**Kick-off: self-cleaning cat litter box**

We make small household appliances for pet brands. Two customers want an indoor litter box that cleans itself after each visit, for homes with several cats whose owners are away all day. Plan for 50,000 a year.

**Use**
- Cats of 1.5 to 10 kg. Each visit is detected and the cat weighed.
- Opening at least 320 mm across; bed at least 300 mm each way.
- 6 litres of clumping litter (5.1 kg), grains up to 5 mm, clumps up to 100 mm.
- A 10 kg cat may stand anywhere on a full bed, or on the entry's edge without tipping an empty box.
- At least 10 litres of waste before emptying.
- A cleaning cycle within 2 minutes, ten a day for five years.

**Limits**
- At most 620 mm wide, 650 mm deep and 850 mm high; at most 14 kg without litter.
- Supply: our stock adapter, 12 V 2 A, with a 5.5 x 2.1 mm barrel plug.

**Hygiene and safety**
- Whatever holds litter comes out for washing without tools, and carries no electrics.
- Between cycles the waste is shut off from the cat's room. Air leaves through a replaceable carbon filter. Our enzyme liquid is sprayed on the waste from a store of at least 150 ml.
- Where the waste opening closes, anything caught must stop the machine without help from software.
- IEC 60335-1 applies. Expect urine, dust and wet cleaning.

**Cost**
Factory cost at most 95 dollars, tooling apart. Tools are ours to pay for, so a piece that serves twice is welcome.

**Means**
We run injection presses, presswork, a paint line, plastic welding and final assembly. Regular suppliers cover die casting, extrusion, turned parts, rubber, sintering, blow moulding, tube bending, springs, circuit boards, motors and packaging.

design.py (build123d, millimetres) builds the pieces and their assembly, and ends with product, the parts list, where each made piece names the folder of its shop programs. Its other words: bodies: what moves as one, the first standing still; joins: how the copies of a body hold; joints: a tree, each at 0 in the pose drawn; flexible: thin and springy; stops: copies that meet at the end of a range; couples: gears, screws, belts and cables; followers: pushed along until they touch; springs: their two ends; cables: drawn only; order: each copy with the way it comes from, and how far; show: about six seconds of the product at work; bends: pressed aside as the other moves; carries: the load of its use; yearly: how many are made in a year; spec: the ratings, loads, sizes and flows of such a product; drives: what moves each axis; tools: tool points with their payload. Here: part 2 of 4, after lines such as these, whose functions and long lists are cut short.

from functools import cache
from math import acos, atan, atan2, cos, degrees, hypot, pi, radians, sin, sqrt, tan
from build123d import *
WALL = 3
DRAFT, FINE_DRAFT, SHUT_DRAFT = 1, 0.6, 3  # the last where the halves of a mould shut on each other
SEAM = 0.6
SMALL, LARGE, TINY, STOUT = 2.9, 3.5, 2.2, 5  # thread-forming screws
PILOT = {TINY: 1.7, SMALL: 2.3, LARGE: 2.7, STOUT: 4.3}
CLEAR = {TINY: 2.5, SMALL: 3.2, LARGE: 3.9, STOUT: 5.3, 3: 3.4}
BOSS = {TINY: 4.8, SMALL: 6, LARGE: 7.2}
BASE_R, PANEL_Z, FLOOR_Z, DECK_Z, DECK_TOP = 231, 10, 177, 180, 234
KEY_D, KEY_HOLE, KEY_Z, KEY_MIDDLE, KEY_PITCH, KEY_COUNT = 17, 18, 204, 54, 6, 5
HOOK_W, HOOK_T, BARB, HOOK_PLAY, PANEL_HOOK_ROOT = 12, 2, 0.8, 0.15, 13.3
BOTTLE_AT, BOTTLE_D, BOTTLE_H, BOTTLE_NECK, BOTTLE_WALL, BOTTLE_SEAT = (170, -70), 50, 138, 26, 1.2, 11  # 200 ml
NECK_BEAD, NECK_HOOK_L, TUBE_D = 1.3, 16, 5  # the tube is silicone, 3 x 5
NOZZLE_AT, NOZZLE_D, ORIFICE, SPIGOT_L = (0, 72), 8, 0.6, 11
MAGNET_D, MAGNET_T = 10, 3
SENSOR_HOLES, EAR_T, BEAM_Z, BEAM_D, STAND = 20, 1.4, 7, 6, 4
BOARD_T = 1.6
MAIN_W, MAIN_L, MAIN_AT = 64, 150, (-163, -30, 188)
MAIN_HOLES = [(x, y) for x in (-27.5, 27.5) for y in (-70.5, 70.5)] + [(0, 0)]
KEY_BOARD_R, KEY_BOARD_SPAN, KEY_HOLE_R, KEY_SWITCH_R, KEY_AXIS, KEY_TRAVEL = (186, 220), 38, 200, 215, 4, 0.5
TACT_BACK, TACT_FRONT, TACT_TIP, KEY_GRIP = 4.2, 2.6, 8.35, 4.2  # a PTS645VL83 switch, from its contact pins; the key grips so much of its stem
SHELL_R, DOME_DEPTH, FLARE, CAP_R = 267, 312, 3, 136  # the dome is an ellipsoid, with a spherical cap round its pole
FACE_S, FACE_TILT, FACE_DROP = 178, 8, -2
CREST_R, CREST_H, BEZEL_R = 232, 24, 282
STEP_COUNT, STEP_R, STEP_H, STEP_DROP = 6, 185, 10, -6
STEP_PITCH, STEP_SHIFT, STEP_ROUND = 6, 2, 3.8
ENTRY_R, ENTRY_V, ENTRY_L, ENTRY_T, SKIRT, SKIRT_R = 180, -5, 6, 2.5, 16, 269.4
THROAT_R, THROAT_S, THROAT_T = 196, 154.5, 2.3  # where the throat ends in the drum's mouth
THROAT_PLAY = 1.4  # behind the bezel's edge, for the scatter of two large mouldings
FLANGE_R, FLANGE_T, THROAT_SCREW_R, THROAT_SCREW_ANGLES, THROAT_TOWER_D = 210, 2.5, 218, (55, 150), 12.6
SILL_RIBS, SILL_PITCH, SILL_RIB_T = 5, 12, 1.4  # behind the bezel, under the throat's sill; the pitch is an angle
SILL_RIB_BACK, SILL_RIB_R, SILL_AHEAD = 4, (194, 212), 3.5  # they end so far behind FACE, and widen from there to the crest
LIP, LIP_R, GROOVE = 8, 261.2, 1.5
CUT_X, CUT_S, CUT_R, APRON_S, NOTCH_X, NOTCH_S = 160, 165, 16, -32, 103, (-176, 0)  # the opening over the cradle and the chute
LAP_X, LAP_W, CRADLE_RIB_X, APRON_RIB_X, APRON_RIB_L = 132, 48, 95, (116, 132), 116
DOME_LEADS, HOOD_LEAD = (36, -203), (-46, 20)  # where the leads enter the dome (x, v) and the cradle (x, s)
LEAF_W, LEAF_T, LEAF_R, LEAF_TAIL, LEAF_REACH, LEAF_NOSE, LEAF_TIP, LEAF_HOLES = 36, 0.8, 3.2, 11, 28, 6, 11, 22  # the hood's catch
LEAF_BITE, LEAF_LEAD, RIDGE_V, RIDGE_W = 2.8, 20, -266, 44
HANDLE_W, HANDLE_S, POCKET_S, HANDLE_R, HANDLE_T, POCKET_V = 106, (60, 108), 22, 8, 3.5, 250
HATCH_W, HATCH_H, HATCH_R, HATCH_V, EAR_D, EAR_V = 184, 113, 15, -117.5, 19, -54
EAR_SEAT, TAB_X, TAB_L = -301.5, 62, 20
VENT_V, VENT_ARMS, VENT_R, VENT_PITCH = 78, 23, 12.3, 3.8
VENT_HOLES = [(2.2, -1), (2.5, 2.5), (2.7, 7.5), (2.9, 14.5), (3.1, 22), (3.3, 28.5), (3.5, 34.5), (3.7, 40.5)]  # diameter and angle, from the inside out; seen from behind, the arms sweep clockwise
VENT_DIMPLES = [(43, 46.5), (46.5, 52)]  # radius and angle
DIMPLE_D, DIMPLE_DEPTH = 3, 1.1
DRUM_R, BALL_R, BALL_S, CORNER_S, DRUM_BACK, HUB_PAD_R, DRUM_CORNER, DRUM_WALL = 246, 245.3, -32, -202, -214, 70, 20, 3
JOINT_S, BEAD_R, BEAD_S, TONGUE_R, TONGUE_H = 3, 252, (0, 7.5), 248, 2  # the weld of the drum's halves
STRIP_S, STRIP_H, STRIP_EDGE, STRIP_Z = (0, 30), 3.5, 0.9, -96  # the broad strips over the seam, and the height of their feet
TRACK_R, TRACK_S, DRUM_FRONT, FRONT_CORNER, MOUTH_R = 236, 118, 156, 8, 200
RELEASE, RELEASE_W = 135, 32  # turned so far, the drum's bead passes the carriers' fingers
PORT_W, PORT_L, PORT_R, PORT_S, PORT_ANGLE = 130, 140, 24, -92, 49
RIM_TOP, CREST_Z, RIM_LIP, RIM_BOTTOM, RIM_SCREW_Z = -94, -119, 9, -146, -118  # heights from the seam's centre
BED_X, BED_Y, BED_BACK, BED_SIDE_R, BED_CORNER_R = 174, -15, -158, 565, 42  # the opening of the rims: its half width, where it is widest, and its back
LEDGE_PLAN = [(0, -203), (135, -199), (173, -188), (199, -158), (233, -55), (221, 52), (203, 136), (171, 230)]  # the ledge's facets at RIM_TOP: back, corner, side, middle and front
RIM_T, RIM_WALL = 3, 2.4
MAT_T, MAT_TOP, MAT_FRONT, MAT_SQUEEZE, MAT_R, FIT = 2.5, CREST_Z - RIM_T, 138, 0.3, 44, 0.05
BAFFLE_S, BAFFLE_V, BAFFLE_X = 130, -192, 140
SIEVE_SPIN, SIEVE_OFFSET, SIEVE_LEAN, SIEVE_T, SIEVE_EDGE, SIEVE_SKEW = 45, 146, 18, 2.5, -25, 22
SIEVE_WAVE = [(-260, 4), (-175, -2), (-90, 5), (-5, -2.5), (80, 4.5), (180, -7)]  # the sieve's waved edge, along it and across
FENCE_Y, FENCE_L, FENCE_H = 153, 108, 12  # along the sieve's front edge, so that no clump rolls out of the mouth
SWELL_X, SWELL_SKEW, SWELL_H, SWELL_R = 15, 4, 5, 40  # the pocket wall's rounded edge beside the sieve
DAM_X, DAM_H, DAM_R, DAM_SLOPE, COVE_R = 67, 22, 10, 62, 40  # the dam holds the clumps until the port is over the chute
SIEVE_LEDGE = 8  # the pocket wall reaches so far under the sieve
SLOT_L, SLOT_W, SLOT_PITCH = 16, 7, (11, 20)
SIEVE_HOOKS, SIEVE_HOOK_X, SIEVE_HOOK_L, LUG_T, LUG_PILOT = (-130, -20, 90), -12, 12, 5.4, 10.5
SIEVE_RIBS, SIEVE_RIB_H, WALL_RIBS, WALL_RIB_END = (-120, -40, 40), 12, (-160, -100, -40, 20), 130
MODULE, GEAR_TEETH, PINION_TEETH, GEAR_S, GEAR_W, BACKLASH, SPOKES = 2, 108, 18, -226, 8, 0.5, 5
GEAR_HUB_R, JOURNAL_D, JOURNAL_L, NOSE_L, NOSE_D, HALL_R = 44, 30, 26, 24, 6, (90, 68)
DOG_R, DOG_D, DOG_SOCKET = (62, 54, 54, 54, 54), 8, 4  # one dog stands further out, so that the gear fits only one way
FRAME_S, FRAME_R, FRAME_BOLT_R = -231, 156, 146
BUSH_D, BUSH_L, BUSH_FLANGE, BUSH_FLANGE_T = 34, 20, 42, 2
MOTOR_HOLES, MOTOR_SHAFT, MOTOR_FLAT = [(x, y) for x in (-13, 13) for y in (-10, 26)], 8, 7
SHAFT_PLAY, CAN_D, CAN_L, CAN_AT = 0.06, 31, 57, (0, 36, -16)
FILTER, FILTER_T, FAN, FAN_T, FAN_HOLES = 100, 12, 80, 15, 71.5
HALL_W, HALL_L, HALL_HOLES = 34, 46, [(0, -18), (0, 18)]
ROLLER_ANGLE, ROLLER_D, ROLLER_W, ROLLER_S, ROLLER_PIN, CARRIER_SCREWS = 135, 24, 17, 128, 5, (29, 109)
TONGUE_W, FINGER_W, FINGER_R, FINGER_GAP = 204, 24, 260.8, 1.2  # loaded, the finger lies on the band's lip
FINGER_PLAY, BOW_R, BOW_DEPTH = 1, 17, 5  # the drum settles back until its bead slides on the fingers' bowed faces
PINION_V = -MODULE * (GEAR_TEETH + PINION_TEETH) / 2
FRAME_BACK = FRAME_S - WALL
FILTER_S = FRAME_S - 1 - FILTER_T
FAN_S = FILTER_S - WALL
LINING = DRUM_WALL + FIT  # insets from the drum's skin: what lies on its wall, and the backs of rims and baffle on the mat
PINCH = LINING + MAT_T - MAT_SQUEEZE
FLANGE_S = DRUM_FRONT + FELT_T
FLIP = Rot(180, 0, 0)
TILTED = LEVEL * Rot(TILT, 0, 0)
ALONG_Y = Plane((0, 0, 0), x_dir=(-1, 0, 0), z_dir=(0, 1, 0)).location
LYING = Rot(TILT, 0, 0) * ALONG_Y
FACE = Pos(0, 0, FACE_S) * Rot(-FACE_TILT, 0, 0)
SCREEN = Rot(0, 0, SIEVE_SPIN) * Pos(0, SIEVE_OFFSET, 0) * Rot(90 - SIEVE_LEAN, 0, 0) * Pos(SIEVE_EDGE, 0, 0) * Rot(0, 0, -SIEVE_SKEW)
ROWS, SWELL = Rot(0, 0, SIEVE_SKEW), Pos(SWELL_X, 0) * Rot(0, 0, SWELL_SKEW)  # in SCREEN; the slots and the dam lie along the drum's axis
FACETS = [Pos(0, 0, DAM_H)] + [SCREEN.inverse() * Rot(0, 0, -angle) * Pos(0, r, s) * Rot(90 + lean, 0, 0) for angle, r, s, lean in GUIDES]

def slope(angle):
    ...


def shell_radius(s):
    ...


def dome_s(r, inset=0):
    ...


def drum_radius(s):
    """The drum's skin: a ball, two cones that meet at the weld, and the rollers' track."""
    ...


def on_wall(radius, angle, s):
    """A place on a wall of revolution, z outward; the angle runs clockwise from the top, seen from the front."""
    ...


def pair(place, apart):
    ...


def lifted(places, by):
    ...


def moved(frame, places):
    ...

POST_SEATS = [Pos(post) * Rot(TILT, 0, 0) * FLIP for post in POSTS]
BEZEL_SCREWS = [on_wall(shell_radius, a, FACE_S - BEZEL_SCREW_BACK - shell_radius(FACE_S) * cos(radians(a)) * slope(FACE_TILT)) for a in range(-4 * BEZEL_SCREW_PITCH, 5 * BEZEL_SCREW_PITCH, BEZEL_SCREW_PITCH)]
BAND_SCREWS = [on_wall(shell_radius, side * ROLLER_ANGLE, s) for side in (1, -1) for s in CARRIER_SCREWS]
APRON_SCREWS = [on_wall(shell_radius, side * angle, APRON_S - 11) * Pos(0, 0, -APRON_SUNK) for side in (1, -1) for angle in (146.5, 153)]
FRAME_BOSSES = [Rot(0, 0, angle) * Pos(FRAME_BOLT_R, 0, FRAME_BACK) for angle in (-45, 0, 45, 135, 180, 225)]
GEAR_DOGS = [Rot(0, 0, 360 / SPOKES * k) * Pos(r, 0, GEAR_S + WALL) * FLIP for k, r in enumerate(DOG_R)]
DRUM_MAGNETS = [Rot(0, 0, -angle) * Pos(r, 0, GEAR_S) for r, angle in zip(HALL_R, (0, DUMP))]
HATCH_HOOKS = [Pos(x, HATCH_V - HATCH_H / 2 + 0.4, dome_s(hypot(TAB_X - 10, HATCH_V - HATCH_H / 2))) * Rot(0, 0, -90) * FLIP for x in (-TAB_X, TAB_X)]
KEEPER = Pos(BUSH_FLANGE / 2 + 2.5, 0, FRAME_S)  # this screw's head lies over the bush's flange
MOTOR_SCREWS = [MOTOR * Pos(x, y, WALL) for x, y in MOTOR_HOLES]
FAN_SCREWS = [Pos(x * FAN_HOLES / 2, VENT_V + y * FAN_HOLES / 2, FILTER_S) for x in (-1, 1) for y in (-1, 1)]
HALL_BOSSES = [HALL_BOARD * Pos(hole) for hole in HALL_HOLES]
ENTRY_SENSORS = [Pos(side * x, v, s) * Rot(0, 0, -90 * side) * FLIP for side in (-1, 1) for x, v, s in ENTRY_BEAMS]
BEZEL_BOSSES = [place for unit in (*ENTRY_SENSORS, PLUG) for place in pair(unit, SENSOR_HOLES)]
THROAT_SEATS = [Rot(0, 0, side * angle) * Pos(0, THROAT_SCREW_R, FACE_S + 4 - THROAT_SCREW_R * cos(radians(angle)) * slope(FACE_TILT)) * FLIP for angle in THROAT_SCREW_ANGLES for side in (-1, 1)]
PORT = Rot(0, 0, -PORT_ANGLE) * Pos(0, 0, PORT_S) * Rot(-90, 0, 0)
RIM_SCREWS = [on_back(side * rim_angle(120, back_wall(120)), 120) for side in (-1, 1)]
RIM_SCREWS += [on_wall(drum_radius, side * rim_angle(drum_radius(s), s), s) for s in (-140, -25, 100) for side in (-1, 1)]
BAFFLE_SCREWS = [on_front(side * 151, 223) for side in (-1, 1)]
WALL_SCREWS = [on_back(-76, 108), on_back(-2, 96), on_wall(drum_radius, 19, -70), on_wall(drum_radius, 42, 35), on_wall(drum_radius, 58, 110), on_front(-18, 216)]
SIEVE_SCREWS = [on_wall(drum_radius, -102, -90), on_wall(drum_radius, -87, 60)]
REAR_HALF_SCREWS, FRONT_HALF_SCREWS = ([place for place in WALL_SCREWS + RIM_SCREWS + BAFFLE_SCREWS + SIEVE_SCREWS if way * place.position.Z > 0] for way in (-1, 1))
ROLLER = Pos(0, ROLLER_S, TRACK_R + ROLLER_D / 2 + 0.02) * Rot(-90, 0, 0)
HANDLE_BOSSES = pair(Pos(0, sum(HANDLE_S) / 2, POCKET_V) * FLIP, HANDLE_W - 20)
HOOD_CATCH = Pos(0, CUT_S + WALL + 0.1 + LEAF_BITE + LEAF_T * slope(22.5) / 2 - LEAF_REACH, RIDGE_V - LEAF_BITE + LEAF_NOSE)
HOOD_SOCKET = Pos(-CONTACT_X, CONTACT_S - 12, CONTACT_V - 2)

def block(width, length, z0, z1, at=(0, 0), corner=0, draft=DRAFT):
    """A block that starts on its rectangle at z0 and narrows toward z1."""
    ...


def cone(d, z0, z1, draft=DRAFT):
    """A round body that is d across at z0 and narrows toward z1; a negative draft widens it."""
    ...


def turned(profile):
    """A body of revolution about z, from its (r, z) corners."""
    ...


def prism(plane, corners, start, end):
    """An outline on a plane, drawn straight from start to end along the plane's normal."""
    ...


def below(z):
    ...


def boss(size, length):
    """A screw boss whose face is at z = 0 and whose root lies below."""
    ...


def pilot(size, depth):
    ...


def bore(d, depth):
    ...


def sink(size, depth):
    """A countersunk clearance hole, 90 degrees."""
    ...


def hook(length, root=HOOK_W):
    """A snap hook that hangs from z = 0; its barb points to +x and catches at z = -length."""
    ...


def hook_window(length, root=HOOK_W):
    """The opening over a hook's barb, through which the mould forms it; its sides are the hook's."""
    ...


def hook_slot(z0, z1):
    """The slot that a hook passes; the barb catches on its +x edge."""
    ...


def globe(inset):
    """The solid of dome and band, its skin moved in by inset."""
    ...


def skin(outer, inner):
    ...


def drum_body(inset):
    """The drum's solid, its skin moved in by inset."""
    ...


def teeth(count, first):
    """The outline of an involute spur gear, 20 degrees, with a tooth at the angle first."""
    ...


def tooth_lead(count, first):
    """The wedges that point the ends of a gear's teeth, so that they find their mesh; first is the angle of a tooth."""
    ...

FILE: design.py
def make_key():
    stem = KEY_SWITCH_R + TACT_TIP - BASE_R
    with BuildPart() as key:
        add(cone(KEY_D, 0.3, -6, FINE_DRAFT))
        fillet(key.edges().sort_by(Axis.Z)[-1], 0.8)
        add(cone(KEY_D - 3.4, -1.7, -6, -DRAFT), mode=Mode.SUBTRACT)
        add(cone(6.4, -1.7, stem - KEY_GRIP))
        add(cone(3.4, stem, stem - KEY_GRIP, 0) + cone(2.4, stem, -1.7), mode=Mode.SUBTRACT)
        add(block(1.2, 8, stem - KEY_GRIP, stem + 2), mode=Mode.SUBTRACT)  # the sleeve is slit, so that it springs onto the switch's 3.5 mm stem
    return key.part


def bottle_body(inset, neck=0):
    r, mouth, under = BOTTLE_D / 2, BOTTLE_NECK / 2, 0.05 - NECK_HOOK_L
    bead = [(mouth, under), (mouth + NECK_BEAD, under), (mouth + NECK_BEAD, under + 3), (mouth, under + 5)]  # it stays in its hooks, and is filled from above
    with BuildPart() as body:
        with BuildSketch(Plane.XZ) as profile:
            with BuildLine():
                Polyline((-5, 5 + neck), (-5, -BOTTLE_H), (r, -BOTTLE_H), (r, -29), (mouth, -22), *bead, (mouth, 5 + neck), close=True)
            make_face()
            fillet([v for v in profile.vertices() if v.X > 0 and v.Y < under - 1], 4)
            if inset:
                offset(amount=-inset, kind=Kind.INTERSECTION)
            with Locations((0, neck)):
                Rectangle(50, 200, align=(Align.MIN, Align.MAX), mode=Mode.INTERSECT)
        revolve(axis=Axis.Z)
    return body.part


def make_bottle():
    with BuildPart() as bottle:
        add(bottle_body(0))
        add(bottle_body(BOTTLE_WALL, 1), mode=Mode.SUBTRACT)
    return bottle.part


def make_nozzle():
    r, jet = NOZZLE_D / 2 - 0.1, ORIFICE / 2
    barb = [(1.7, 1.5), (1.7, SPIGOT_L - 4), (2.3, SPIGOT_L - 4), (1.7, SPIGOT_L)]
    with BuildPart() as nozzle:
        add(turned([(jet, -WALL), (r - 0.4, -WALL), (r, 0.4 - WALL), (r, 0), (6, 0), (6, 1.5), *barb, (0.7, SPIGOT_L), (0.55, -1), (jet, -1.5)]))
        add(prism(Plane.YZ, [(-0.8, -WALL), (0.8, -WALL), (0, 1.2 - WALL)], -r, r), mode=Mode.SUBTRACT)  # the notch spreads the jet into a fan
    return nozzle.part


# Housing

def cutout(less):
    """The opening in dome and band that the cradle fills, in the globe's frame."""
    side = lambda s: CUT_X - less - abs(s) * slope(SHUT_DRAFT)
    corners = [(side(s), s) for s in (APRON_S + less, 0, CUT_S - less)]
    with BuildPart() as opening:
        add(prism(Plane.XZ, corners + [(-x, s) for x, s in corners[::-1]], 180, 300))
        fillet(opening.edges().filter_by(Axis.Y).group_by(Axis.Z)[-1], CUT_R - less)
    return opening.part


def chute_notch(front, corner=0):
    wide = NOTCH_X + (front - NOTCH_S[0]) * slope(SHUT_DRAFT)
    with BuildPart() as notch:
        add(prism(Plane.XZ, [(wide, front), (NOTCH_X, NOTCH_S[0]), (-NOTCH_X, NOTCH_S[0]), (-wide, front)], 170, 300))
        if corner:
            fillet(notch.edges().filter_by(Axis.Y), corner)
    return notch.part


def make_cradle(drilled=True):
    posts = moved(TILTED.inverse(), POST_SEATS)
    with BuildPart() as cradle:
        add(ALONG_Y * (skin(0, WALL) & cutout(SEAM)))
        for side in (-1, 1):
            add(ALONG_Y * skin(WALL + 0.05, WALL + 3.6) & block(LAP_W, 24, -180, -300, (side * LAP_X, APRON_S - 9), draft=0))
            add(ALONG_Y * skin(2, WALL + 3.6) & block(LAP_W, 2.4, -180, -300, (side * LAP_X, APRON_S + 1.8), draft=0))
            add(ALONG_Y * skin(2, 11) & block(3, CUT_S - 10, -280, -230, (side * CRADLE_RIB_X, CUT_S / 2 - 1), draft=FINE_DRAFT))
            for x in APRON_RIB_X:  # they carry the dome's moment past the notch
                add(ALONG_Y * skin(2, 11) & block(3, APRON_RIB_L, -280, -200, (side * x, APRON_S + 2 + APRON_RIB_L / 2), draft=FINE_DRAFT))
        add(ALONG_Y * skin(2, WALL + 1.5) & block(2 * CRADLE_RIB_X, CUT_S - 14, -280, -230, (0, CUT_S / 2 - 1), draft=FINE_DRAFT))
        for place in moved(ALONG_Y, APRON_SCREWS):  # bosses, drawn along the mould's pull
            add(Pos((place * Pos(0, 0, -8)).position) * block(13, 6.2, -12, 12) & ALONG_Y * skin(WALL + 2, 10.2))
        for at in [(HOOD_LEAD[0] + x, s) for x in (-2.3, 2.3) for s in (50, 100)]:  # the hood's lead is pushed between these, clear of the drum
            add(block(2, 10, -275, -245, at, draft=FINE_DRAFT) & ALONG_Y * skin(2, 13))
        add(block(LEAF_W, 2.4, HOOD_CATCH.position.Z, -280, (0, HOOD_CATCH.position.Y - LEAF_TAIL + 3), draft=-FINE_DRAFT) & ALONG_Y * globe(2))  # under the catch's tail
        add([ALONG_Y * chute_notch(NOTCH_S[1], 8), Pos(HOOD_LEAD) * cone(12, -250, -280, 0)], mode=Mode.SUBTRACT)
        for seat in posts:
            add(seat * boss(LARGE, 24) - ALONG_Y * globe(1))
            add(seat * pilot(LARGE, 24) - ALONG_Y * globe(1.2), mode=Mode.SUBTRACT)
        for place in pair(HOOD_CATCH, LEAF_HOLES) + pair(HOOD_SOCKET, SENSOR_HOLES):
            add(place * boss(SMALL, 15) & ALONG_Y * globe(2))
            add(place * pilot(SMALL, 15) & ALONG_Y * globe(2.2), mode=Mode.SUBTRACT)
        if drilled:
            with Locations(*moved(ALONG_Y, APRON_SCREWS)):
                add(bore(PILOT[SMALL], 13), mode=Mode.SUBTRACT)
    return cradle.part


def make_hood_catch():
    """On rigid seats the hood comes off at a pull of about 70 N, in place at about 15; lifted by the handle and swung by 15 degrees, a base with a full bin pulls with 55."""
    middle, nose = LEAF_T / 2, LEAF_T / 2 - LEAF_NOSE
    with BuildPart() as leaf:
        with BuildSketch(Plane.YZ):
            with BuildLine():
                FilletPolyline((-LEAF_TAIL, middle), (LEAF_REACH - LEAF_NOSE, middle), (LEAF_REACH, nose), (LEAF_REACH + LEAF_TIP, nose + LEAF_TIP * slope(LEAF_LEAD)), radius=LEAF_R + middle)
            trace(line_width=LEAF_T)
        extrude(amount=LEAF_W / 2, both=True)
        with Locations(*pair(Pos(0, 0, LEAF_T), LEAF_HOLES)):
            Hole(CLEAR[SMALL] / 2)
    return leaf.part


@cache
def hatch_plan(grow):
    """The hatch's outline, drawn along the axis with the draft of its recess."""
    with BuildPart() as body:
        for s, more in ((-DOME_DEPTH - 3, grow + 0.6), (-205, grow - 0.6)):
            with BuildSketch(Plane.XY.offset(s)) as outline:
                with Locations((0, HATCH_V)):
                    RectangleRounded(HATCH_W + 2 * more, HATCH_H + 2 * more, HATCH_R + more)
                with Locations((0, EAR_V - 15)):
                    SlotCenterToCenter(30, EAR_D + 2 * more, rotation=90)
                fillet([v for v in outline.vertices() if abs(v.X) < EAR_D and abs(v.Y - HATCH_V - HATCH_H / 2 - more) < 0.01], 4 - more)
        loft(ruled=True)
    return body.part


def ear_cup(grow):
    """The dish round the hatch's screw, its skin moved out by grow."""
    return Pos(0, EAR_V, 0) * cone(7.5 + 1.2 * grow, EAR_SEAT + grow, EAR_SEAT - 7, -29)


def tab_ways():
    """The gaps in the hatch's ledge that its hooks pass."""
    with BuildPart() as ways, Locations(*HATCH_HOOKS):
        add(block(8, HOOK_W + 2, 20, -TAB_L - 6, (-3.7, 0), draft=0))
    return ways.solids()


def vent_ring(r, angle):
    """One ring of the vent's spiral: places on the dome's skin."""
    spots = [at.position + (0, VENT_V) for at in PolarLocations(r, VENT_ARMS, angle)]
    return [Pos(at.X, at.Y, dome_s(hypot(at.X, at.Y))) for at in spots]


def vent():
    """Place, diameter and depth of the vent's holes, and of the dimples round them."""
    holes = [(place, d, 2 * WALL) for k, (d, angle) in enumerate(VENT_HOLES) for place in vent_ring(VENT_R + k * VENT_PITCH, angle)]
    return holes + [(place, DIMPLE_D, DIMPLE_DEPTH) for r, angle in VENT_DIMPLES for place in vent_ring(r, angle)]


def lead_way():
    """The slot through which the drive's leads enter the dome, behind the chute's seal."""
    return block(24, 8, -170, -215, DOME_LEADS, 3)


def make_dome(drilled=True, vented=True):
    duct = FAN_S - FAN_T - 0.5
    with BuildPart() as dome:
        add(skin(0, WALL))
        split(bisect_by=Plane.XY, keep=Keep.BOTTOM)
        add([cutout(0), chute_notch(APRON_S + 1), lead_way()], mode=Mode.SUBTRACT)
        add((skin(2, 2 * WALL - 0.4) & hatch_plan(2.5)) - tab_ways())
        add(hatch_plan(-5) - Pos(0, EAR_V, 0) * cone(EAR_D + 5, -DOME_DEPTH, -280, 0), mode=Mode.SUBTRACT)
        add(hatch_plan(SEAM / 2) - globe(WALL), mode=Mode.SUBTRACT)
        add([place * block(2.4, HOOK_W + 4, 0, 0.3 - TAB_L, (1.25, 0), draft=FINE_DRAFT) & globe(2.5) for place in HATCH_HOOKS])  # the hooks catch on these
        add(ear_cup(4.5) & globe(WALL + 0.5))
        add(ear_cup(2), mode=Mode.SUBTRACT)
        with Locations(Pos(0, EAR_V, EAR_SEAT + 2) * FLIP):
            add(cone(BOSS[SMALL], 0, -9))
            add(pilot(SMALL, 9), mode=Mode.SUBTRACT)
        add((Pos(0, VENT_V, 0) * (cone(FAN + 10, duct, -DOME_DEPTH, -FINE_DRAFT) - cone(FAN + 6.8, duct, -DOME_DEPTH, FINE_DRAFT))) & globe(2))
        for place in FRAME_BOSSES:
            add(place * boss(LARGE, 32) & globe(2))
            add(place * pilot(LARGE, FRAME_BACK - dome_s(FRAME_BOLT_R, WALL)), mode=Mode.SUBTRACT)
        if vented:
            add([place * cone(d, -2, depth, 0) for place, d, depth in vent()], mode=Mode.SUBTRACT)
        if drilled:
            with Locations(*APRON_SCREWS):
                add(sink(SMALL, 4), mode=Mode.SUBTRACT)
    return dome.part


def make_hatch():
    with BuildPart() as hatch:
        add(skin(0, WALL - 0.05) & hatch_plan(-SEAM / 2))
        add([place * hook(TAB_L) & globe(1.5) for place in HATCH_HOOKS])
        for x in (-TAB_X, TAB_X):  # these ribs in the seam keep the hooks under their ledges
            add(skin(1, WALL - 0.05) & hatch_plan(SEAM / 2 - 0.1) & block(4, 10, -DOME_DEPTH, FAN_S, (x, HATCH_V + HATCH_H / 2), draft=0))
        add(ear_cup(2) & globe(2))
        add(ear_cup(0), mode=Mode.SUBTRACT)
        add(Pos(0, EAR_V, EAR_SEAT) * FLIP * bore(CLEAR[SMALL], 3), mode=Mode.SUBTRACT)
    return hatch.part


def pocket(grow, longer=0):
    """The hand's pocket, in the tilted frame; longer carries it on upward."""
    length, wider = HANDLE_S[1] - POCKET_S + SEAM, longer * slope(DRAFT)
    return block(HANDLE_W + SEAM + 2 * (grow + wider), length + 2 * (grow + wider), shell_radius(HANDLE_S[1]) + 1 + longer, POCKET_V - grow, (0, (HANDLE_S[1] + POCKET_S) / 2), HANDLE_R + grow + wider)


def band_room(less):
    """The room inside the band and its lip, its skin moved out by less."""
    return turned([(0, -LIP), (LIP_R + less, -LIP), (LIP_R + less + 0.1, 1), (shell_radius(5) - WALL + less, 5), (shell_radius(260) - WALL + less, 260), (0, 260)])


def band_cutout():
    """The cradle's opening in the band; it widens on through the lip."""
    return cutout(0) + block(2 * CUT_X, 100, 0, -2 * LIP, (0, -240), draft=-SHUT_DRAFT)


def make_band(drilled=True):
    lip = SHELL_R - WALL - 0.3
    with BuildPart() as band:
        add(turned([(0, -LIP), (lip - 0.8, -LIP), (lip - 0.2, 1 - LIP), (lip, 0), (SHELL_R - 1.5, 0), (SHELL_R - 1.4, GROOVE), (shell_radius(GROOVE), GROOVE), (shell_radius(250), 250), (0, 250)]))
        add(band_room(0), mode=Mode.SUBTRACT)
        add(FACE * below(-0.3), mode=Mode.INTERSECT)
        add(band_cutout(), mode=Mode.SUBTRACT)
        add(block(RIDGE_W, 10, CUT_S, CUT_S + WALL, (0, RIDGE_V - 5), draft=0) & globe(2))  # the catch's ridge
        add(ALONG_Y.inverse() * pocket(0), mode=Mode.SUBTRACT)
        if drilled:
            with Locations(*BEZEL_SCREWS, *BAND_SCREWS):
                add(sink(SMALL, 4), mode=Mode.SUBTRACT)
    return band.part

def make_handle_well():
    with BuildPart() as tray:
        add(pocket(2.5) & ALONG_Y * globe(WALL))
        add(ALONG_Y * skin(WALL, WALL + 2.5) & pocket(9))
        add(pocket(0), mode=Mode.SUBTRACT)
        with Locations(*HANDLE_BOSSES):
            add(cone(CLEAR[LARGE], 3, -1, 0), mode=Mode.SUBTRACT)
    return tray.part


def make_handle():
    with BuildPart() as handle:
        add(pocket(-SEAM / 2) & ALONG_Y * globe(0))
        add(block(HANDLE_W - 6.2, 2 * (HANDLE_S[1] - HANDLE_S[0]), POCKET_V - 1, POCKET_V + 30, (0, HANDLE_S[0] - 2.6), HANDLE_R - 3) & ALONG_Y * globe(HANDLE_T), mode=Mode.SUBTRACT)
        split(bisect_by=Plane(Pos(0, HANDLE_S[0], POCKET_V + 20) * Rot(-90 + DRAFT, 0, 0)))
        for place in HANDLE_BOSSES:
            add(place * boss(LARGE, 24) & ALONG_Y * globe(2))
            add(place * pilot(LARGE, 15), mode=Mode.SUBTRACT)
        split(bisect_by=Plane.XY.offset(POCKET_V))
    return handle.part


def rings(rows):
    """A body through circles (radius, height of the centre, distance from FACE) parallel to the bezel's face."""
    with BuildPart() as body:
        for r, v, h in rows:
            with BuildSketch(Plane(FACE * Pos(0, v, h))):
                Circle(r)
        loft(ruled=True)
    return body.part


def entry(grow):
    return Location((0, ENTRY_V, 0), (0, 0, 90)) * cone(2 * (ENTRY_R + grow), DRUM_FRONT, 240, -FINE_DRAFT)


def entry_step(k):
    """The room in front of one of the entry's rounded steps; they crowd together at the sill."""
    rise, r = (CREST_H - STEP_H) / STEP_COUNT, STEP_R + k * STEP_PITCH
    with BuildPart() as room:
        with BuildSketch(Plane.XZ):
            with BuildLine():
                ThreePointArc((r, 0), (r + 0.42 * STEP_ROUND, 0.68 * rise), (r + STEP_ROUND, rise + 0.1))
                Polyline((r + STEP_ROUND, rise + 0.1), (r + STEP_ROUND, CREST_H), (0, CREST_H), (0, 0), (r, 0))
            make_face()
        revolve(axis=Axis.Z)
    return FACE * Pos(0, STEP_DROP + k * STEP_SHIFT, STEP_H + k * rise) * room.part


def bezel_room(lift):
    """The room behind the bezel's face, raised by lift."""
    back, step = CREST_H - WALL + lift, STEP_R + STEP_COUNT * STEP_PITCH
    last = STEP_DROP + STEP_COUNT * STEP_SHIFT
    with BuildPart() as body:
        add(FACE * Pos(0, FACE_DROP, 0) * turned([(0, -70), (BEZEL_R, -70), (BEZEL_R, back - CREST_H - 0.4), (CREST_R - 1, back), (0, back)]))
        add(rings([(ENTRY_R - 8, STEP_DROP, STEP_H - 2.6 + lift), (STEP_R + 1, STEP_DROP, STEP_H - 2.4 + lift), (step + 3, last, back + 0.5)]), mode=Mode.SUBTRACT)
    return body.part


@cache
def skirt_room():
    with BuildPart() as body:
        for h in (-SKIRT - 2, CREST_H):
            r = SKIRT_R - h * slope(FINE_DRAFT + 0.1)
            with BuildSketch(Plane(FACE * Pos(0, FACE_DROP - h * slope(FACE_TILT), h))):
                Ellipse(r, r / cos(radians(FACE_TILT)), rotation=180)
        loft(ruled=True)
    return body.part


def sill_ribs():
    """The cat steps on the throat's sill, and these ribs carry its front edge. For play, they fit a throat that stands SILL_AHEAD further forward."""
    face = FACE * Pos(0, ENTRY_V, 0)
    tip, root = SILL_RIB_R
    with BuildPart() as ribs:
        for k in range(SILL_RIBS):
            angle = SILL_PITCH * (k - SILL_RIBS // 2)
            end = face * Rot(0, 0, angle) * Pos(0, -tip, -SILL_RIB_BACK)
            add(Location(end.position, (0, 0, angle)) * block(SILL_RIB_T, 60, -1, 40, draft=-FINE_DRAFT))
        add(face * turned([(0, -SILL_RIB_BACK), (tip, -SILL_RIB_BACK), (root, CREST_H), (0, CREST_H)]), mode=Mode.INTERSECT)
        add(Pos(0, 0, SILL_AHEAD) * throat_flare(THROAT_T), mode=Mode.SUBTRACT)
    return ribs.part


def make_bezel(drilled=True):
    with BuildPart() as bezel:
        add(FACE * Pos(0, FACE_DROP, 0) * turned([(0, 0), (BEZEL_R, 0), (CREST_R, CREST_H), (0, CREST_H)]))
        add(globe(0), mode=Mode.INTERSECT)
        for k in reversed(range(STEP_COUNT)):
            add(entry_step(k), mode=Mode.SUBTRACT)
        skirt = FACE * block(700, 700, -SKIRT, 0, draft=0)
        add(globe(WALL + 0.6) & skirt)
        add(skirt_room() & bezel_room(0), mode=Mode.SUBTRACT)
        behind = bezel_room(1)
        for place in BEZEL_SCREWS:  # each screw bites on between two ribs; the skirt touches the band only there, and flexes between
            at = place.position
            spot = Rot(0, 0, degrees(atan2(at.Y, at.X))) * Pos(hypot(at.X, at.Y) - 3, 0, at.Z)
            pad = spot * block(14, 5.4, -10, 24, draft=-FINE_DRAFT) - (spot * block(16, 2.1, -11, 25, draft=FINE_DRAFT) & skirt_room())
            add(pad & globe(WALL + 0.05) & FACE * block(700, 700, -SKIRT, CREST_H, draft=0) & (behind + skirt))
        add(entry(ENTRY_T) & FACE * block(500, 500, STEP_H - ENTRY_L, STEP_H - 1, draft=0))
        add(entry(0), mode=Mode.SUBTRACT)
        add(sill_ribs() & behind)
        add([place * boss(SMALL, 40) & behind for place in BEZEL_BOSSES + THROAT_SEATS])
        add([place * pilot(SMALL, 40) & bezel_room(0) for place in BEZEL_BOSSES + THROAT_SEATS], mode=Mode.SUBTRACT)
        if drilled:
            with Locations(*BEZEL_SCREWS):
                add(bore(PILOT[SMALL], 12), mode=Mode.SUBTRACT)
    return bezel.part


def throat_flare(grow):
    """The room in the throat, which flares from behind the bezel's edge into the drum's mouth; its skin moved out by grow."""
    h, r = STEP_H - ENTRY_L + 0.4 + grow, ENTRY_R + ENTRY_T + THROAT_PLAY + 2.2 + grow
    with BuildPart() as body:
        with BuildSketch(Plane.XY.offset(THROAT_S + grow)):
            Circle(THROAT_R + grow)
        with BuildSketch(Plane(FACE * Pos(0, ENTRY_V / cos(radians(FACE_TILT)) - h * slope(FACE_TILT), h))):
            Circle(r)
        loft(ruled=True)
    return body.part


def throat_tower(seat, less):
    """A screw tower of the throat, its skin moved in by less."""
    return seat * cone(THROAT_TOWER_D - 2 * less, less, seat.position.Z - FLANGE_S, -FINE_DRAFT)


def beam_holes():
    """The holes in the throat through which the entry's sensors look."""
    return [sensor * Pos(0, 7, BEAM_Z) * Rot(90, 0, 0) for sensor in ENTRY_SENSORS]


def make_throat(drilled=True):
    with BuildPart() as throat:
        add(throat_flare(THROAT_T))
        add(cone(2 * (THROAT_R + THROAT_T), THROAT_S, FLANGE_S + 1, -DRAFT))
        with BuildSketch(Plane.XY.offset(FLANGE_S)):  # the felt's flange
            Circle(FLANGE_R)
            with Locations(*[(seat.position.X, seat.position.Y) for seat in THROAT_SEATS]):
                Circle(THROAT_TOWER_D / 2 + 3)
            Circle(THROAT_R - 2, mode=Mode.SUBTRACT)
        extrude(amount=FLANGE_T)
        add([throat_tower(seat, 0) for seat in THROAT_SEATS])
        add([throat_flare(0), entry(ENTRY_T + THROAT_PLAY), *[throat_tower(seat, THROAT_T) for seat in THROAT_SEATS]], mode=Mode.SUBTRACT)
        add([seat * cone(CLEAR[SMALL], -1, 4, 0) for seat in THROAT_SEATS], mode=Mode.SUBTRACT)
        if drilled:
            add([place * cone(BEAM_D, 0, -22, 0) for place in beam_holes()], mode=Mode.SUBTRACT)
    return throat.part


def make_carrier(drilled=True):
    axle, arm, shoe = TRACK_R + ROLLER_D / 2, FINGER_R, DRUM_R + FINGER_GAP
    with BuildPart() as carrier:
        with BuildSketch(Plane.XY.offset(axle)) as plan:
            with Locations((0, 80)):
                RectangleRounded(28, 124, 3)
            with Locations((0, ROLLER_S - 8)):  # its tongue lies on the cradle, over a post
                RectangleRounded(TONGUE_W, 50, 6)
            fillet([v for v in plan.vertices() if abs(v.X) < 20 and 80 < v.Y < ROLLER_S], 20)
        extrude(amount=30, both=True)
        add(ALONG_Y * skin(WALL + 0.03, 2 * WALL), mode=Mode.INTERSECT)
        for side in (-1, 1):
            at = (0, ROLLER_S + side * (ROLLER_W / 2 + 1.9))
            add(block(18, 3.2, axle + 20.5, axle - 5.5, at, draft=FINE_DRAFT))
            add(block(TONGUE_W - 12, 2.7, axle + 22, axle - 18, at, draft=FINE_DRAFT) & ALONG_Y * skin(5, 19))
            add(block(2.2, 98, axle + 24, axle, (side * 10, 69), draft=FINE_DRAFT) & ALONG_Y * skin(5, 10.5))  # ribs along the arm
        face = BEAD_S[0] - FINGER_PLAY
        end = face - BOW_DEPTH - WALL - 1
        finger = [(22, arm + 3), (17.9, arm + 3), (17.8, arm), (end, arm), (end + 0.1, arm - 3.6), (21.8, arm - 3.6)]
        bow = Pos(0, face - BOW_R) * (cone(2 * BOW_R, shoe, arm - 3.6, -DRAFT) - Pos(0, -WALL) * cone(2 * BOW_R, shoe, arm - 3.6))  # the ends of the bead's gaps ride up it, either way
        add((prism(Plane.YZ, finger, -FINGER_W, FINGER_W) + bow) & block(FINGER_W, 100, arm + 4, DRUM_R))  # behind the drum's bead, it takes the drum along and carries it
        for s in CARRIER_SCREWS:
            add(ALONG_Y * on_wall(shell_radius, 0, s) * cone(BOSS[SMALL], -5, -11, 5))
        if drilled:
            with Locations(*[ALONG_Y * on_wall(shell_radius, 0, s) for s in CARRIER_SCREWS]):
                add(bore(PILOT[SMALL], 12), mode=Mode.SUBTRACT)
            add(ROLLER * cone(ROLLER_PIN, -14, 14, 0), mode=Mode.SUBTRACT)
    return carrier.part


def make_roller():
    r, half, hole = ROLLER_D / 2, ROLLER_W / 2, ROLLER_PIN / 2 + 0.1
    side = [(r - 0.1, half - 0.6), (r - 0.7, half), (r - 2.3, half), (r - 2.5, 1.2), (hole + 2.3, 1.2), (hole + 2.1, half), (hole + 0.1, half)]
    with BuildPart() as roller:
        add(turned([(r, 0), *side, (hole, 0), *[(x, -z) for x, z in side[::-1]]]))
    return roller.part


# Drive

def filter_pocket(grow):
    side = FILTER - 0.1 + 2 * grow
    return block(side, side, FILTER_S - grow, FRAME_S, (0, VENT_V), draft=-FINE_DRAFT)


def make_drive_frame(drilled=True):
    guard = lambda r: turned([(r, FRAME_S), (r + 2.3, FRAME_S), (r + 2, FRAME_S + 14), (r + 0.3, FRAME_S + 14)])
    gear_r, pinion_r = MODULE * GEAR_TEETH / 2 + 5, MODULE * PINION_TEETH / 2 + 5
    with BuildPart() as frame:
        add(guard(gear_r) - Pos(0, PINION_V) * cone(2 * pinion_r + 1, FRAME_S, FRAME_S + 15, -DRAFT))
        add(Pos(0, PINION_V) * guard(pinion_r) - cone(2 * gear_r + 1, FRAME_S, FRAME_S + 15, -DRAFT))
        add(block(2 * FRAME_R, FRAME_R, FRAME_S, FRAME_S + 15, (0, -FRAME_R / 2 - 12), draft=20), mode=Mode.INTERSECT)
        add(turned([(0, FRAME_S), (FRAME_R, FRAME_S), (FRAME_R - 0.2, FRAME_S - 10), (FRAME_R - 2.2, FRAME_S - 10), (FRAME_R - 2.4, FRAME_BACK), (0, FRAME_BACK)]))
        add(filter_pocket(WALL))
        add(filter_pocket(0), mode=Mode.SUBTRACT)
        add([cone(BUSH_D + 6, FRAME_BACK, FRAME_S - BUSH_L), cone(BUSH_FLANGE + 5, FRAME_BACK, FRAME_BACK - BUSH_FLANGE_T)])
        add(KEEPER * cone(BOSS[SMALL], -WALL, -9))
        add(KEEPER * pilot(SMALL, 9), mode=Mode.SUBTRACT)
        with Locations(*[Rot(0, 0, angle) * Pos(FRAME_R / 2 + 4, 0) for angle in (-58, -30, 165, 210, 238)]):
            add(block(FRAME_R - 32, 2, FRAME_BACK, FRAME_BACK - 9))
        with Locations(*HALL_BOSSES):
            add(boss(SMALL, STAND))
            add(pilot(SMALL, STAND + WALL), mode=Mode.SUBTRACT)
        with BuildSketch(Plane.XY.offset(FAN_S)):
            with Locations((0, VENT_V)):
                Circle(FAN / 2 - 2)
            with Locations((0, PINION_V)):
                Circle(MOTOR_SHAFT / 2 + 3)
            with Locations(*[(place.position.X, place.position.Y) for place in MOTOR_SCREWS]):
                Circle(CLEAR[3] / 2)
            with Locations(*[(place.position.X, place.position.Y) for place in FRAME_BOSSES]):
                Circle(CLEAR[LARGE] / 2)
        extrude(amount=FRAME_S - FAN_S, mode=Mode.SUBTRACT)
        with Locations(*FAN_SCREWS):
            add(sink(STOUT, WALL), mode=Mode.SUBTRACT)
        add(cone(BUSH_D, FRAME_S, FRAME_S - BUSH_L, 0) if drilled else cone(BUSH_D - 0.6, FRAME_S, FRAME_S - BUSH_L, FINE_DRAFT), mode=Mode.SUBTRACT)
        seat = FRAME_S - BUSH_FLANGE_T
        add([cone(BUSH_FLANGE + 0.4, FRAME_S, seat), cone(BUSH_D + 1.2, seat, seat - 2, 45)], mode=Mode.SUBTRACT)
    return frame.part


def journal(inset):
    """The journal, its skin moved in by inset. Out of the dome the drum hangs 5 mm low at the nose, which finds the bush from 13 mm aside."""
    r, end = JOURNAL_D / 2 - 0.08 - inset, GEAR_S - JOURNAL_L
    tip = end - NOSE_L + 2 * inset
    return turned([(0, GEAR_S + inset), (r, GEAR_S + inset), (r - 0.28, end + inset / 4), (NOSE_D / 2 - inset / 8, tip), (0, tip)])


def make_drum_gear():
    web, rim = GEAR_S + WALL, MODULE * GEAR_TEETH / 2 - 5
    with BuildPart() as gear:
        extrude(Plane.XY.offset(GEAR_S) * teeth(GEAR_TEETH, 180 / GEAR_TEETH), GEAR_W, dir=(0, 0, 1))
        add(moved(Pos(0, 0, GEAR_S), tooth_lead(GEAR_TEETH, 180 / GEAR_TEETH)), mode=Mode.SUBTRACT)
        add(cone(2 * rim, web, GEAR_S + GEAR_W, -2), mode=Mode.SUBTRACT)
        with BuildSketch(Plane.XY.offset(GEAR_S)) as windows:  # they pass air to the filter
            Circle(rim - 5)
            Circle(GEAR_HUB_R, mode=Mode.SUBTRACT)
            with PolarLocations(rim / 2, SPOKES):
                Rectangle(rim, 24, mode=Mode.SUBTRACT)
            fillet(windows.vertices(), 6)
            with Locations(*lifted(DRUM_MAGNETS, -GEAR_S)):
                Circle(MAGNET_D / 2 + 3, mode=Mode.SUBTRACT)
        extrude(amount=WALL, mode=Mode.SUBTRACT)
        with Locations(*[Rot(0, 0, 360 / SPOKES * k) * Pos(rim / 2 + 18, y) for k in range(SPOKES) for y in (-10, 10)]):
            add(block(rim - 33, 1.8, web, GEAR_S + GEAR_W - 0.5))
        r = JOURNAL_D / 2 - 0.08
        add(journal(0))
        add(turned([(r + 1.2, GEAR_S), (r + 3.6, GEAR_S), (r + 3.5, FRAME_S), (r + 1.3, FRAME_S)]))  # thrust ring
        add(journal(WALL), mode=Mode.SUBTRACT)
        with Locations(*GEAR_DOGS):  # the drum's dogs stand in these sockets, and carry the torque
            add(cone(DOG_D + 4.6, 0, -DOG_SOCKET))
            add([cone(DOG_D + 0.3, 0, -DOG_SOCKET, -FINE_DRAFT), cone(CLEAR[LARGE], 0, WALL, 0)], mode=Mode.SUBTRACT)
        with Locations(*DRUM_MAGNETS):
            add(cone(MAGNET_D + 4, WALL, MAGNET_T + 2))
            add(cone(MAGNET_D + 0.2, 0, MAGNET_T, 0), mode=Mode.SUBTRACT)
    return gear.part


def flatted(d, flat):
    with BuildSketch() as outline:
        Circle(d / 2)
        with Locations((flat - d / 2, 0)):
            Rectangle(d, d, align=(Align.MIN, Align.CENTER), mode=Mode.SUBTRACT)
    return outline.sketch


def make_pinion():
    with BuildPart() as pinion:
        extrude(teeth(PINION_TEETH, 90), GEAR_W, dir=(0, 0, 1))
        add(moved(Pos(0, 0, GEAR_W) * FLIP, tooth_lead(PINION_TEETH, -90)), mode=Mode.SUBTRACT)
        extrude(flatted(MOTOR_SHAFT + SHAFT_PLAY, MOTOR_FLAT + SHAFT_PLAY), GEAR_W, mode=Mode.SUBTRACT)
    return pinion.part



def port():
    return PORT * block(PORT_W, PORT_L, DRUM_R - 70, DRUM_R + 60, corner=PORT_R, draft=-DRAFT)


def bead(end):
    """One half's flange at the weld, from the joint to s = end, with the two gaps that pass the carriers' fingers."""
    with BuildPart() as flange:
        add(cone(2 * BEAD_R, JOINT_S, end))
        with Locations(*[Rot(0, 0, side * ROLLER_ANGLE - RELEASE) for side in (-1, 1)]):
            add(block(RELEASE_W, 20, JOINT_S, end, (0, DRUM_R + 10.3), draft=-DRAFT), mode=Mode.SUBTRACT)
    return flange.part


def tongue(grow):
    """The ring that centres the halves, its skin moved out by grow; its one break clocks them."""
    half, top = 1 + grow, JOINT_S + TONGUE_H + grow
    with BuildPart() as ring:
        add(turned([(TONGUE_R - half, JOINT_S), (TONGUE_R + half, JOINT_S), (TONGUE_R + half - 0.3, top), (TONGUE_R - half + 0.3, top)]))
        add(block(10 - 2 * grow, 20, JOINT_S, top, (0, TONGUE_R), draft=0).rotate(Axis.Z, 45), mode=Mode.SUBTRACT)
    return ring.part & bead(BEAD_S[1])


def make_seam_strip():
    """A rounded strip that covers the drum's seam from the left rim upward; turned by half, it serves on the right."""
    arc = [(drum_radius(s) - LINING - rise, s) for s, rise in ((STRIP_S[0], STRIP_EDGE), (sum(STRIP_S) / 2, STRIP_H), (STRIP_S[1], STRIP_EDGE))]
    foot = LYING.inverse() * Pos(DRUM_R - 24, 0, STRIP_Z) * Rot(0, 2, 0) * below(0)
    with BuildPart() as strip:
        with BuildSketch(Plane.XZ):
            with BuildLine():
                ThreePointArc(*arc)
                Polyline(arc[-1], *[(drum_radius(s) - LINING, s) for s in (STRIP_S[1], JOINT_S, STRIP_S[0])], arc[0])
            make_face()
        revolve(axis=Axis.Z)
        split(bisect_by=Plane.YZ, keep=Keep.BOTTOM)
        add([foot, mirror(foot, Plane.XZ, mode=Mode.PRIVATE)], mode=Mode.SUBTRACT)
    return strip.part


def make_drum(drilled=True):
    with BuildPart() as drum:
        add(drum_body(0) & below(JOINT_S))
        add([bead(BEAD_S[0]), tongue(0)])
        add([drum_body(DRUM_WALL), port()], mode=Mode.SUBTRACT)
        with Locations(*GEAR_DOGS):  # their holes are blind, so that the back wall stays tight
            add(cone(DOG_D, 0, GEAR_S + WALL - DRUM_BACK, -FINE_DRAFT))
            add(pilot(LARGE, DRUM_BACK - GEAR_S - WALL), mode=Mode.SUBTRACT)
        add(cone(7, DRUM_BACK, GEAR_S + WALL, 6))  # the sprue's stub
        if drilled:
            with Locations(*REAR_HALF_SCREWS):
                add(sink(SMALL, 4), mode=Mode.SUBTRACT)
    return drum.part


def make_drum_front(drilled=True):
    with BuildPart() as front:
        add(drum_body(0) - below(JOINT_S))
        add(bead(BEAD_S[1]))
        add([drum_body(DRUM_WALL), tongue(0.1)], mode=Mode.SUBTRACT)
        add(cone(2 * MOUTH_R, DRUM_FRONT, DRUM_FRONT - DRUM_WALL, -5), mode=Mode.SUBTRACT)  # the lip round the mouth keeps the litter in, behind the throat's end
        if drilled:
            with Locations(*FRONT_HALF_SCREWS):
                add(sink(SMALL, 4), mode=Mode.SUBTRACT)
    return front.part


@cache
def bed(inset):
    """The drum's room as it lies, with its origin at the seam's centre."""
    return LYING * drum_body(inset)


def bed_plan(grow):
    """The opening of the rims from above, its outline moved out by grow."""
    with BuildSketch() as plan:
        with Locations((0, BED_BACK - grow)):
            Rectangle(500, 400, align=(Align.CENTER, Align.MIN))
        for side in (-1, 1):
            with Locations(Location((side * (BED_X - BED_SIDE_R), BED_Y), 90)):
                Circle(BED_SIDE_R + grow, mode=Mode.INTERSECT)
        fillet(plan.vertices().group_by(Axis.Y)[0], BED_CORNER_R + grow)
    return plan.sketch


@cache
def bed_wall(grow, draft=FINE_DRAFT):
    """The room within the rims, its skin moved out by grow at the mat's edge; with a positive draft it narrows downward."""
    high, low = 30, -130
    with BuildPart() as body:
        if draft > 0:
            extrude(Pos(0, 0, MAT_TOP + high) * bed_plan(grow + high * slope(draft)), high - low, dir=(0, 0, -1), taper=draft)
        else:
            extrude(Pos(0, 0, MAT_TOP + low) * bed_plan(grow + low * slope(draft)), high - low, dir=(0, 0, 1), taper=-draft)
    return body.part


@cache
def mat_room(less):
    """What the mat encloses, its skin moved in by less: a bowl on the drum's wall, which curves up into the rims."""
    skin_at = lambda *stations: [(drum_radius(s), s) for s in stations]
    back, front = DRUM_BACK - 45, DRUM_FRONT + 9
    with BuildPart() as bowl:
        with BuildSketch(Plane.XZ) as profile:
            with BuildLine():
                Polyline((-50, front), (-50, back), *skin_at(back))
                ThreePointArc(skin_at(back, CORNER_S, BALL_S - 5))
                Polyline(*skin_at(BALL_S - 5, JOINT_S, TRACK_S, front), (-50, front))
            make_face()
            for s, radius in ((JOINT_S, 400), (TRACK_S, 50)):
                fillet([v for v in profile.vertices() if abs(v.Y - s) < 0.01], radius)
            offset(amount=-LINING - less, kind=Kind.INTERSECTION)
            Rectangle(400, 900, align=(Align.MIN, Align.CENTER), mode=Mode.INTERSECT)
        revolve(axis=Axis.Z)
    sides = bed_wall(RIM_WALL + MAT_T - MAT_SQUEEZE / 2 - less)
    with BuildPart() as room:
        add(LYING * bowl.part & sides)
        fillet([edge for edge in room.edges() if all((edge @ t).Z < MAT_TOP and sides.shell().distance_to(edge @ t) < 0.01 for t in (0, 0.5, 1))], MAT_R - less)
    return room.part


@cache
def ledge_room():
    """The room over the left rim's ledge, which falls in facets from the drum's wall to the bed."""
    inner = bed_plan(-4).wire()
    side = lambda y: (BED_X - BED_SIDE_R + sqrt((BED_SIDE_R - 4) ** 2 - (y - BED_Y) ** 2), y)
    corner = inner.edges().filter_by(GeomType.CIRCLE).sort_by(Axis.Y)[:2].sort_by(Axis.X)[-1]
    turn = sorted([((corner @ t).X, (corner @ t).Y) for t in (0, 0.5, 1)])
    crest = [(0, turn[0][1]), *turn, *[side(y + 8) for _, y in LEDGE_PLAN[4:]]]
    with BuildPart() as room:
        for z, (back, *points) in ((CREST_Z - 2, crest), (RIM_TOP, LEDGE_PLAN)):
            with BuildSketch(Plane.XY.offset(z)):
                with BuildLine():
                    ThreePointArc(*points[:3])
                    ThreePointArc(*points[2:5])
                    Polyline(*points[4:], (-40, points[-1][1]), (-40, back[1]), points[0])
                make_face()
        loft(ruled=True)
    return room.part


def make_mat():
    with BuildPart() as mat:
        add(mat_room(0) & below(MAT_TOP) & LYING * below(MAT_FRONT))
        add(mat_room(MAT_T), mode=Mode.SUBTRACT)
    return mat.part


def rim_lug(screw):
    """A rib under the ledge into which a screw bites through the drum's wall."""
    start, end = ((LYING * screw * Pos(0, 0, -depth)).position for depth in (DRUM_WALL, LUG_PILOT))
    way = end - start
    return Location((start.X, start.Y, 0), (0, 0, degrees(atan2(way.Y, way.X)))) * block(24, LUG_T, RIM_SCREW_Z - 4, RIM_TOP, (-2, 0), draft=-FINE_DRAFT)


def make_left_rim(drilled=True):
    """A sloped ledge. Its lip and its skirt grip the mat's edge between them; the two rims butt at the back wall."""
    groove = RIM_WALL + MAT_T - MAT_SQUEEZE
    under = Pos(0, 0, -RIM_T) * ledge_room()
    with BuildPart() as rim:
        add(bed_wall(groove + RIM_WALL) - below(RIM_BOTTOM))  # the skirt stands behind the mat
        add((bed_wall(groove, -FINE_DRAFT) & below(MAT_TOP + 0.2)) - (bed_wall(RIM_WALL) - below(CREST_Z - RIM_LIP)), mode=Mode.SUBTRACT)
        add([rim_lug(screw) for screw in RIM_SCREWS[::2]])
        add(below(RIM_TOP - RIM_T), mode=Mode.INTERSECT)
        add([under, below(RIM_TOP) - below(RIM_TOP - RIM_T)])
        add([ledge_room(), bed_wall(0, DRAFT)], mode=Mode.SUBTRACT)
        add(bed(LINING) & block(300, 600, RIM_TOP, RIM_BOTTOM - 1, (150.1, 0), draft=FINE_DRAFT), mode=Mode.INTERSECT)
        if drilled:
            with Locations(*moved(LYING, RIM_SCREWS[::2])):
                add(bore(PILOT[SMALL], LUG_PILOT), mode=Mode.SUBTRACT)
    return rim.part


def make_right_rim(drilled=True):
    with BuildPart() as rim:
        add(mirror(make_left_rim(drilled), Plane.YZ, mode=Mode.PRIVATE))
    return rim.part


def baffle_span():
    """The room that the baffle takes between the rims, up to its top edge."""
    corners = [(100, BAFFLE_V), (BAFFLE_X, BAFFLE_V + 22), (BAFFLE_X, -DRUM_R)]
    with BuildPart() as span:
        with BuildSketch(Plane.XY.offset(DRUM_FRONT)) as outline:
            Polygon(*corners[::-1], *[(-x, v) for x, v in corners], align=None)
            fillet([v for v in outline.vertices() if abs(v.Y - BAFFLE_V) < 0.01], 40)
        extrude(amount=BAFFLE_S - DRUM_FRONT, taper=DRAFT)
    return span.part


def make_baffle():
    """It stands above a full bed inside the drum's lip, and pinches the mat's front edge from rim to rim."""
    face, back = PINCH + 2.2, DRUM_FRONT - LINING - 2.6
    with BuildPart() as baffle:
        add(drum_body(LINING + 0.1) - below(MAT_FRONT + 0.3))
        add(turned([(0, BAFFLE_S), (drum_radius(MAT_FRONT) - PINCH - 0.1, BAFFLE_S), (drum_radius(MAT_FRONT) - PINCH, MAT_FRONT + 0.3), (0, MAT_FRONT + 0.3)]))
        add(turned([(0, BAFFLE_S), *[(drum_radius(s) - face, s) for s in (BAFFLE_S, back - 2)], (TRACK_R - face - 2, back), (0, back)]), mode=Mode.SUBTRACT)
        add(baffle_span(), mode=Mode.INTERSECT)
        with Locations(*BAFFLE_SCREWS):
            add(cone(BOSS[SMALL] + 0.6, -DRUM_WALL - 1, -11.5))
            add(pilot(SMALL, 10), mode=Mode.SUBTRACT)
    return baffle.part


@cache
def screen_room(inset):
    """The drum's room in the frame of sieve and pocket wall: z toward the bed, the wall at +x."""
    return SCREEN.inverse() * drum_body(inset)


@cache
def waste_room(grow):
    """What lies on the bed's side of the pocket wall, its skin moved out by grow: swell, shelf and dam, then plate, scoop and ramp, which meet in coves."""
    shelf_z, beyond = SWELL_H - SIEVE_T, DAM_X + DAM_H + DAM_R
    face = lambda z: (DAM_X + (z - shelf_z) / slope(DAM_SLOPE) + grow / sin(radians(DAM_SLOPE)), z)
    with BuildPart() as room:
        Box(900, 900, 900)
        with Locations(*FACETS):
            add(below(COVE_R), mode=Mode.SUBTRACT)
        offset(amount=COVE_R + grow)
        split(bisect_by=Plane(ROWS * Plane.YZ.offset(beyond).location))
        with BuildSketch(Plane(ROWS * Plane.XZ.offset(-400).location)) as dam:
            Polygon((-200, -20), face(-20), face(DAM_H - grow), (beyond, DAM_H - grow), (beyond, 400), (-200, 400), align=None)
            fillet(dam.vertices().sort_by_distance(face(DAM_H - grow))[0], DAM_R - grow)
        extrude(amount=800)
        crown = sqrt(SWELL_R ** 2 - (SWELL_R - SWELL_H) ** 2)
        with BuildSketch(Plane(SWELL * Plane.XZ.offset(-500).location)):
            with Locations((0, -SIEVE_T - grow)):
                Rectangle(600, 20, align=(Align.CENTER, Align.MAX))
            with Locations((crown + 100, shelf_z - SWELL_R)):
                SlotCenterToCenter(200, 2 * (SWELL_R - grow))
        step = extrude(amount=1000, mode=Mode.PRIVATE)
        add(step & ROWS * block(400, 900, -100, 100, (beyond - 200, 0), draft=0), mode=Mode.SUBTRACT)
    return room.part


def screen_outline(z, inset):
    with BuildPart() as body:
        add(screen_room(inset) & below(z))
    return Pos(0, 0, -z) * body.faces().sort_by(Axis.Z)[-1]


def sieve_side(less):
    """What lies on the sieve's side of its waved edge, moved in by less."""
    with BuildSketch() as side:
        with BuildLine():
            wave = Spline(*[(x - less, y) for y, x in SIEVE_WAVE], tangents=[(0, 1), (0, 1)])
            Polyline(wave @ 1, (-400, SIEVE_WAVE[-1][0]), (-400, SIEVE_WAVE[0][0]), wave @ 0)
        make_face()
    return side.sketch


def sieve_hooks():
    return [Location((SIEVE_HOOK_X, y, -SIEVE_T), (0, 0, angle)) for y, angle in zip(SIEVE_HOOKS, (180, 0, 180))]


def lug(screw):
    """A rib on the pocket's side into which a screw bites through the drum's wall, drawn along the mould's pull."""
    start, end = ((SCREEN.inverse() * screw * Pos(0, 0, -depth)).position for depth in (DRUM_WALL, LUG_PILOT))
    middle, way = (start + end) / 2, end - start
    rib = Location((middle.X, middle.Y, 0), (0, 0, degrees(atan2(way.Y, way.X)))) * block(22, LUG_T, min(start.Z, end.Z) - 5, middle.Z + 100, draft=-FINE_DRAFT)
    return rib & screen_room(LINING)


def slot_places(z, fits, lugs):
    """The places of the slots that lie within the drum's wall at the height z, clear of the lugs, and whose corners all fit."""
    field = screen_outline(z, DRUM_WALL + 5)
    tips = lambda place: [(place * Pos(x * SLOT_W / 2, y * SLOT_L / 2)).position for x in (-1, 1) for y in (-1, 1)]
    grid = [place for place in moved(ROWS, GridLocations(*SLOT_PITCH, 40, 22).local_locations) if all(fits(tip) and field.is_inside(tip) for tip in tips(place))]
    return [place for place in grid if all(hypot(*tuple(place.position - rib.center())[:2]) > 17 for rib in lugs)]

def make_sieve(drilled=True):
    low, high = (s / cos(radians(SIEVE_LEAN)) for s in STRIP_S)
    notch = ROWS * Pos(0, (low + high) / 2 + 0.4) * Rectangle(600, high - low + 3) - screen_outline(-SIEVE_T, DRUM_WALL + STRIP_H + 0.6)  # for the seam strip
    plate = screen_outline(-SIEVE_T, DRUM_WALL + 1) - notch
    lugs = [lug(screw) & below(-SIEVE_T) for screw in SIEVE_SCREWS]
    fits = lambda tip: tip.X < 4 - SIEVE_LEDGE and tip.rotate(Axis.Z, -SIEVE_SKEW).Y < FENCE_Y - 2 and all(abs(tip.Y - y) > 11 or tip.X < SIEVE_HOOK_X - 6 for y in SIEVE_HOOKS)
    slots = slot_places(-SIEVE_T, fits, lugs)
    with BuildPart() as sieve:
        with BuildSketch():
            add(plate)
            add(sieve_side(0), mode=Mode.INTERSECT)
            with Locations(*slots):
                SlotOverall(SLOT_L, SLOT_W, rotation=90, mode=Mode.SUBTRACT)
            with Locations(ROWS * Pos(-12, FENCE_Y + 1.5)):  # this slit lets it pass the drum's lip as it is unhooked
                Rectangle(200, 20, align=(Align.MAX, Align.MIN), mode=Mode.SUBTRACT)
        extrude(amount=SIEVE_T, dir=(0, 0, -1))
        add(ROWS * block(FENCE_L, 2, 0, FENCE_H, (DAM_X - 13 - FENCE_L / 2, FENCE_Y)))
        behind = screen_room(DRUM_WALL + 2) & block(400, 600, 0, -40, (-223, 0), draft=-DRAFT)
        for y in SIEVE_RIBS:  # on the webs between the rows of slots
            add(ROWS * block(500, 1.9, -SIEVE_T, -SIEVE_T - SIEVE_RIB_H, (0, y)) & behind)
        add(lugs)
        with Locations(*sieve_hooks()):
            add(hook(SIEVE_HOOK_L))
            add(hook_window(SIEVE_HOOK_L), mode=Mode.SUBTRACT)
        if drilled:
            with Locations(*moved(SCREEN.inverse(), SIEVE_SCREWS)):
                add(bore(PILOT[SMALL], LUG_PILOT), mode=Mode.SUBTRACT)
    return sieve.part


def make_pocket_wall(drilled=True):
    """It lies on the drum's wall all round, short of the port, and shuts the pocket in which the sifted litter waits.
    The last litter drains through its shelf; at dump the scoop falls 45 degrees to the port, and the ramp 33."""
    lugs = [lug(screw) for screw in WALL_SCREWS]
    fits = lambda tip: tip.rotate(Axis.Z, -SWELL_SKEW).X > SWELL_X + SWELL_R / 3 and tip.rotate(Axis.Z, -SIEVE_SKEW).X < DAM_X - 2
    slots = slot_places(0, fits, lugs)
    with BuildPart() as wall:
        add(waste_room(SIEVE_T))
        add(SCREEN.inverse() * cone(2 * MOUTH_R + 8, DRUM_FRONT - LINING - SIEVE_T, DRUM_FRONT, 0) & below(DAM_H + 1))  # it shuts the pocket's front inside the drum's lip
        for y in WALL_RIBS:
            start = (y * sin(radians(SIEVE_SKEW)) + 2) / cos(radians(SIEVE_SKEW))
            add(ROWS * block(WALL_RIB_END - start, 1.9, DAM_H, -SIEVE_RIB_H, ((WALL_RIB_END + start) / 2, y), draft=FINE_DRAFT))
        add(lugs)
        add(waste_room(0), mode=Mode.SUBTRACT)
        pads = [block(22, HOOK_W + 12, -20, 0, (-10, y), draft=0) for y in SIEVE_HOOKS]  # for the sieve's hooks
        add(block(400, 800, -100, 390, (200 - SIEVE_LEDGE, 0), draft=0) + pads, mode=Mode.INTERSECT)
        add(screen_room(LINING), mode=Mode.INTERSECT)
        with BuildSketch(Plane.XY.offset(SWELL_H)), Locations(*slots):
            SlotOverall(SLOT_L, SLOT_W, rotation=90)
        extrude(amount=-SWELL_H - SIEVE_T, mode=Mode.SUBTRACT)
        with Locations(*sieve_hooks()):
            add(block(2.2, HOOK_W + 8, -SIEVE_T, 0.05 - SIEVE_HOOK_L, (HOOK_PLAY + 1.1, 0), draft=FINE_DRAFT))
            add(hook_slot(0, -SIEVE_HOOK_L), mode=Mode.SUBTRACT)
        if drilled:
            with Locations(*moved(SCREEN.inverse(), WALL_SCREWS)):
                add(bore(PILOT[SMALL], LUG_PILOT), mode=Mode.SUBTRACT)
    return wall.part


# Boards

def board(width, length, holes):
    with BuildPart() as plate:
        with BuildSketch():
            RectangleRounded(width, length, 2)
            with Locations(*holes):
                Circle(CLEAR[SMALL] / 2, mode=Mode.SUBTRACT)
        extrude(amount=BOARD_T)
    return plate.part


def make_main_board():
    return board(MAIN_W, MAIN_L, MAIN_HOLES)


def make_hall_board():
    return board(HALL_W, HALL_L, HALL_HOLES)
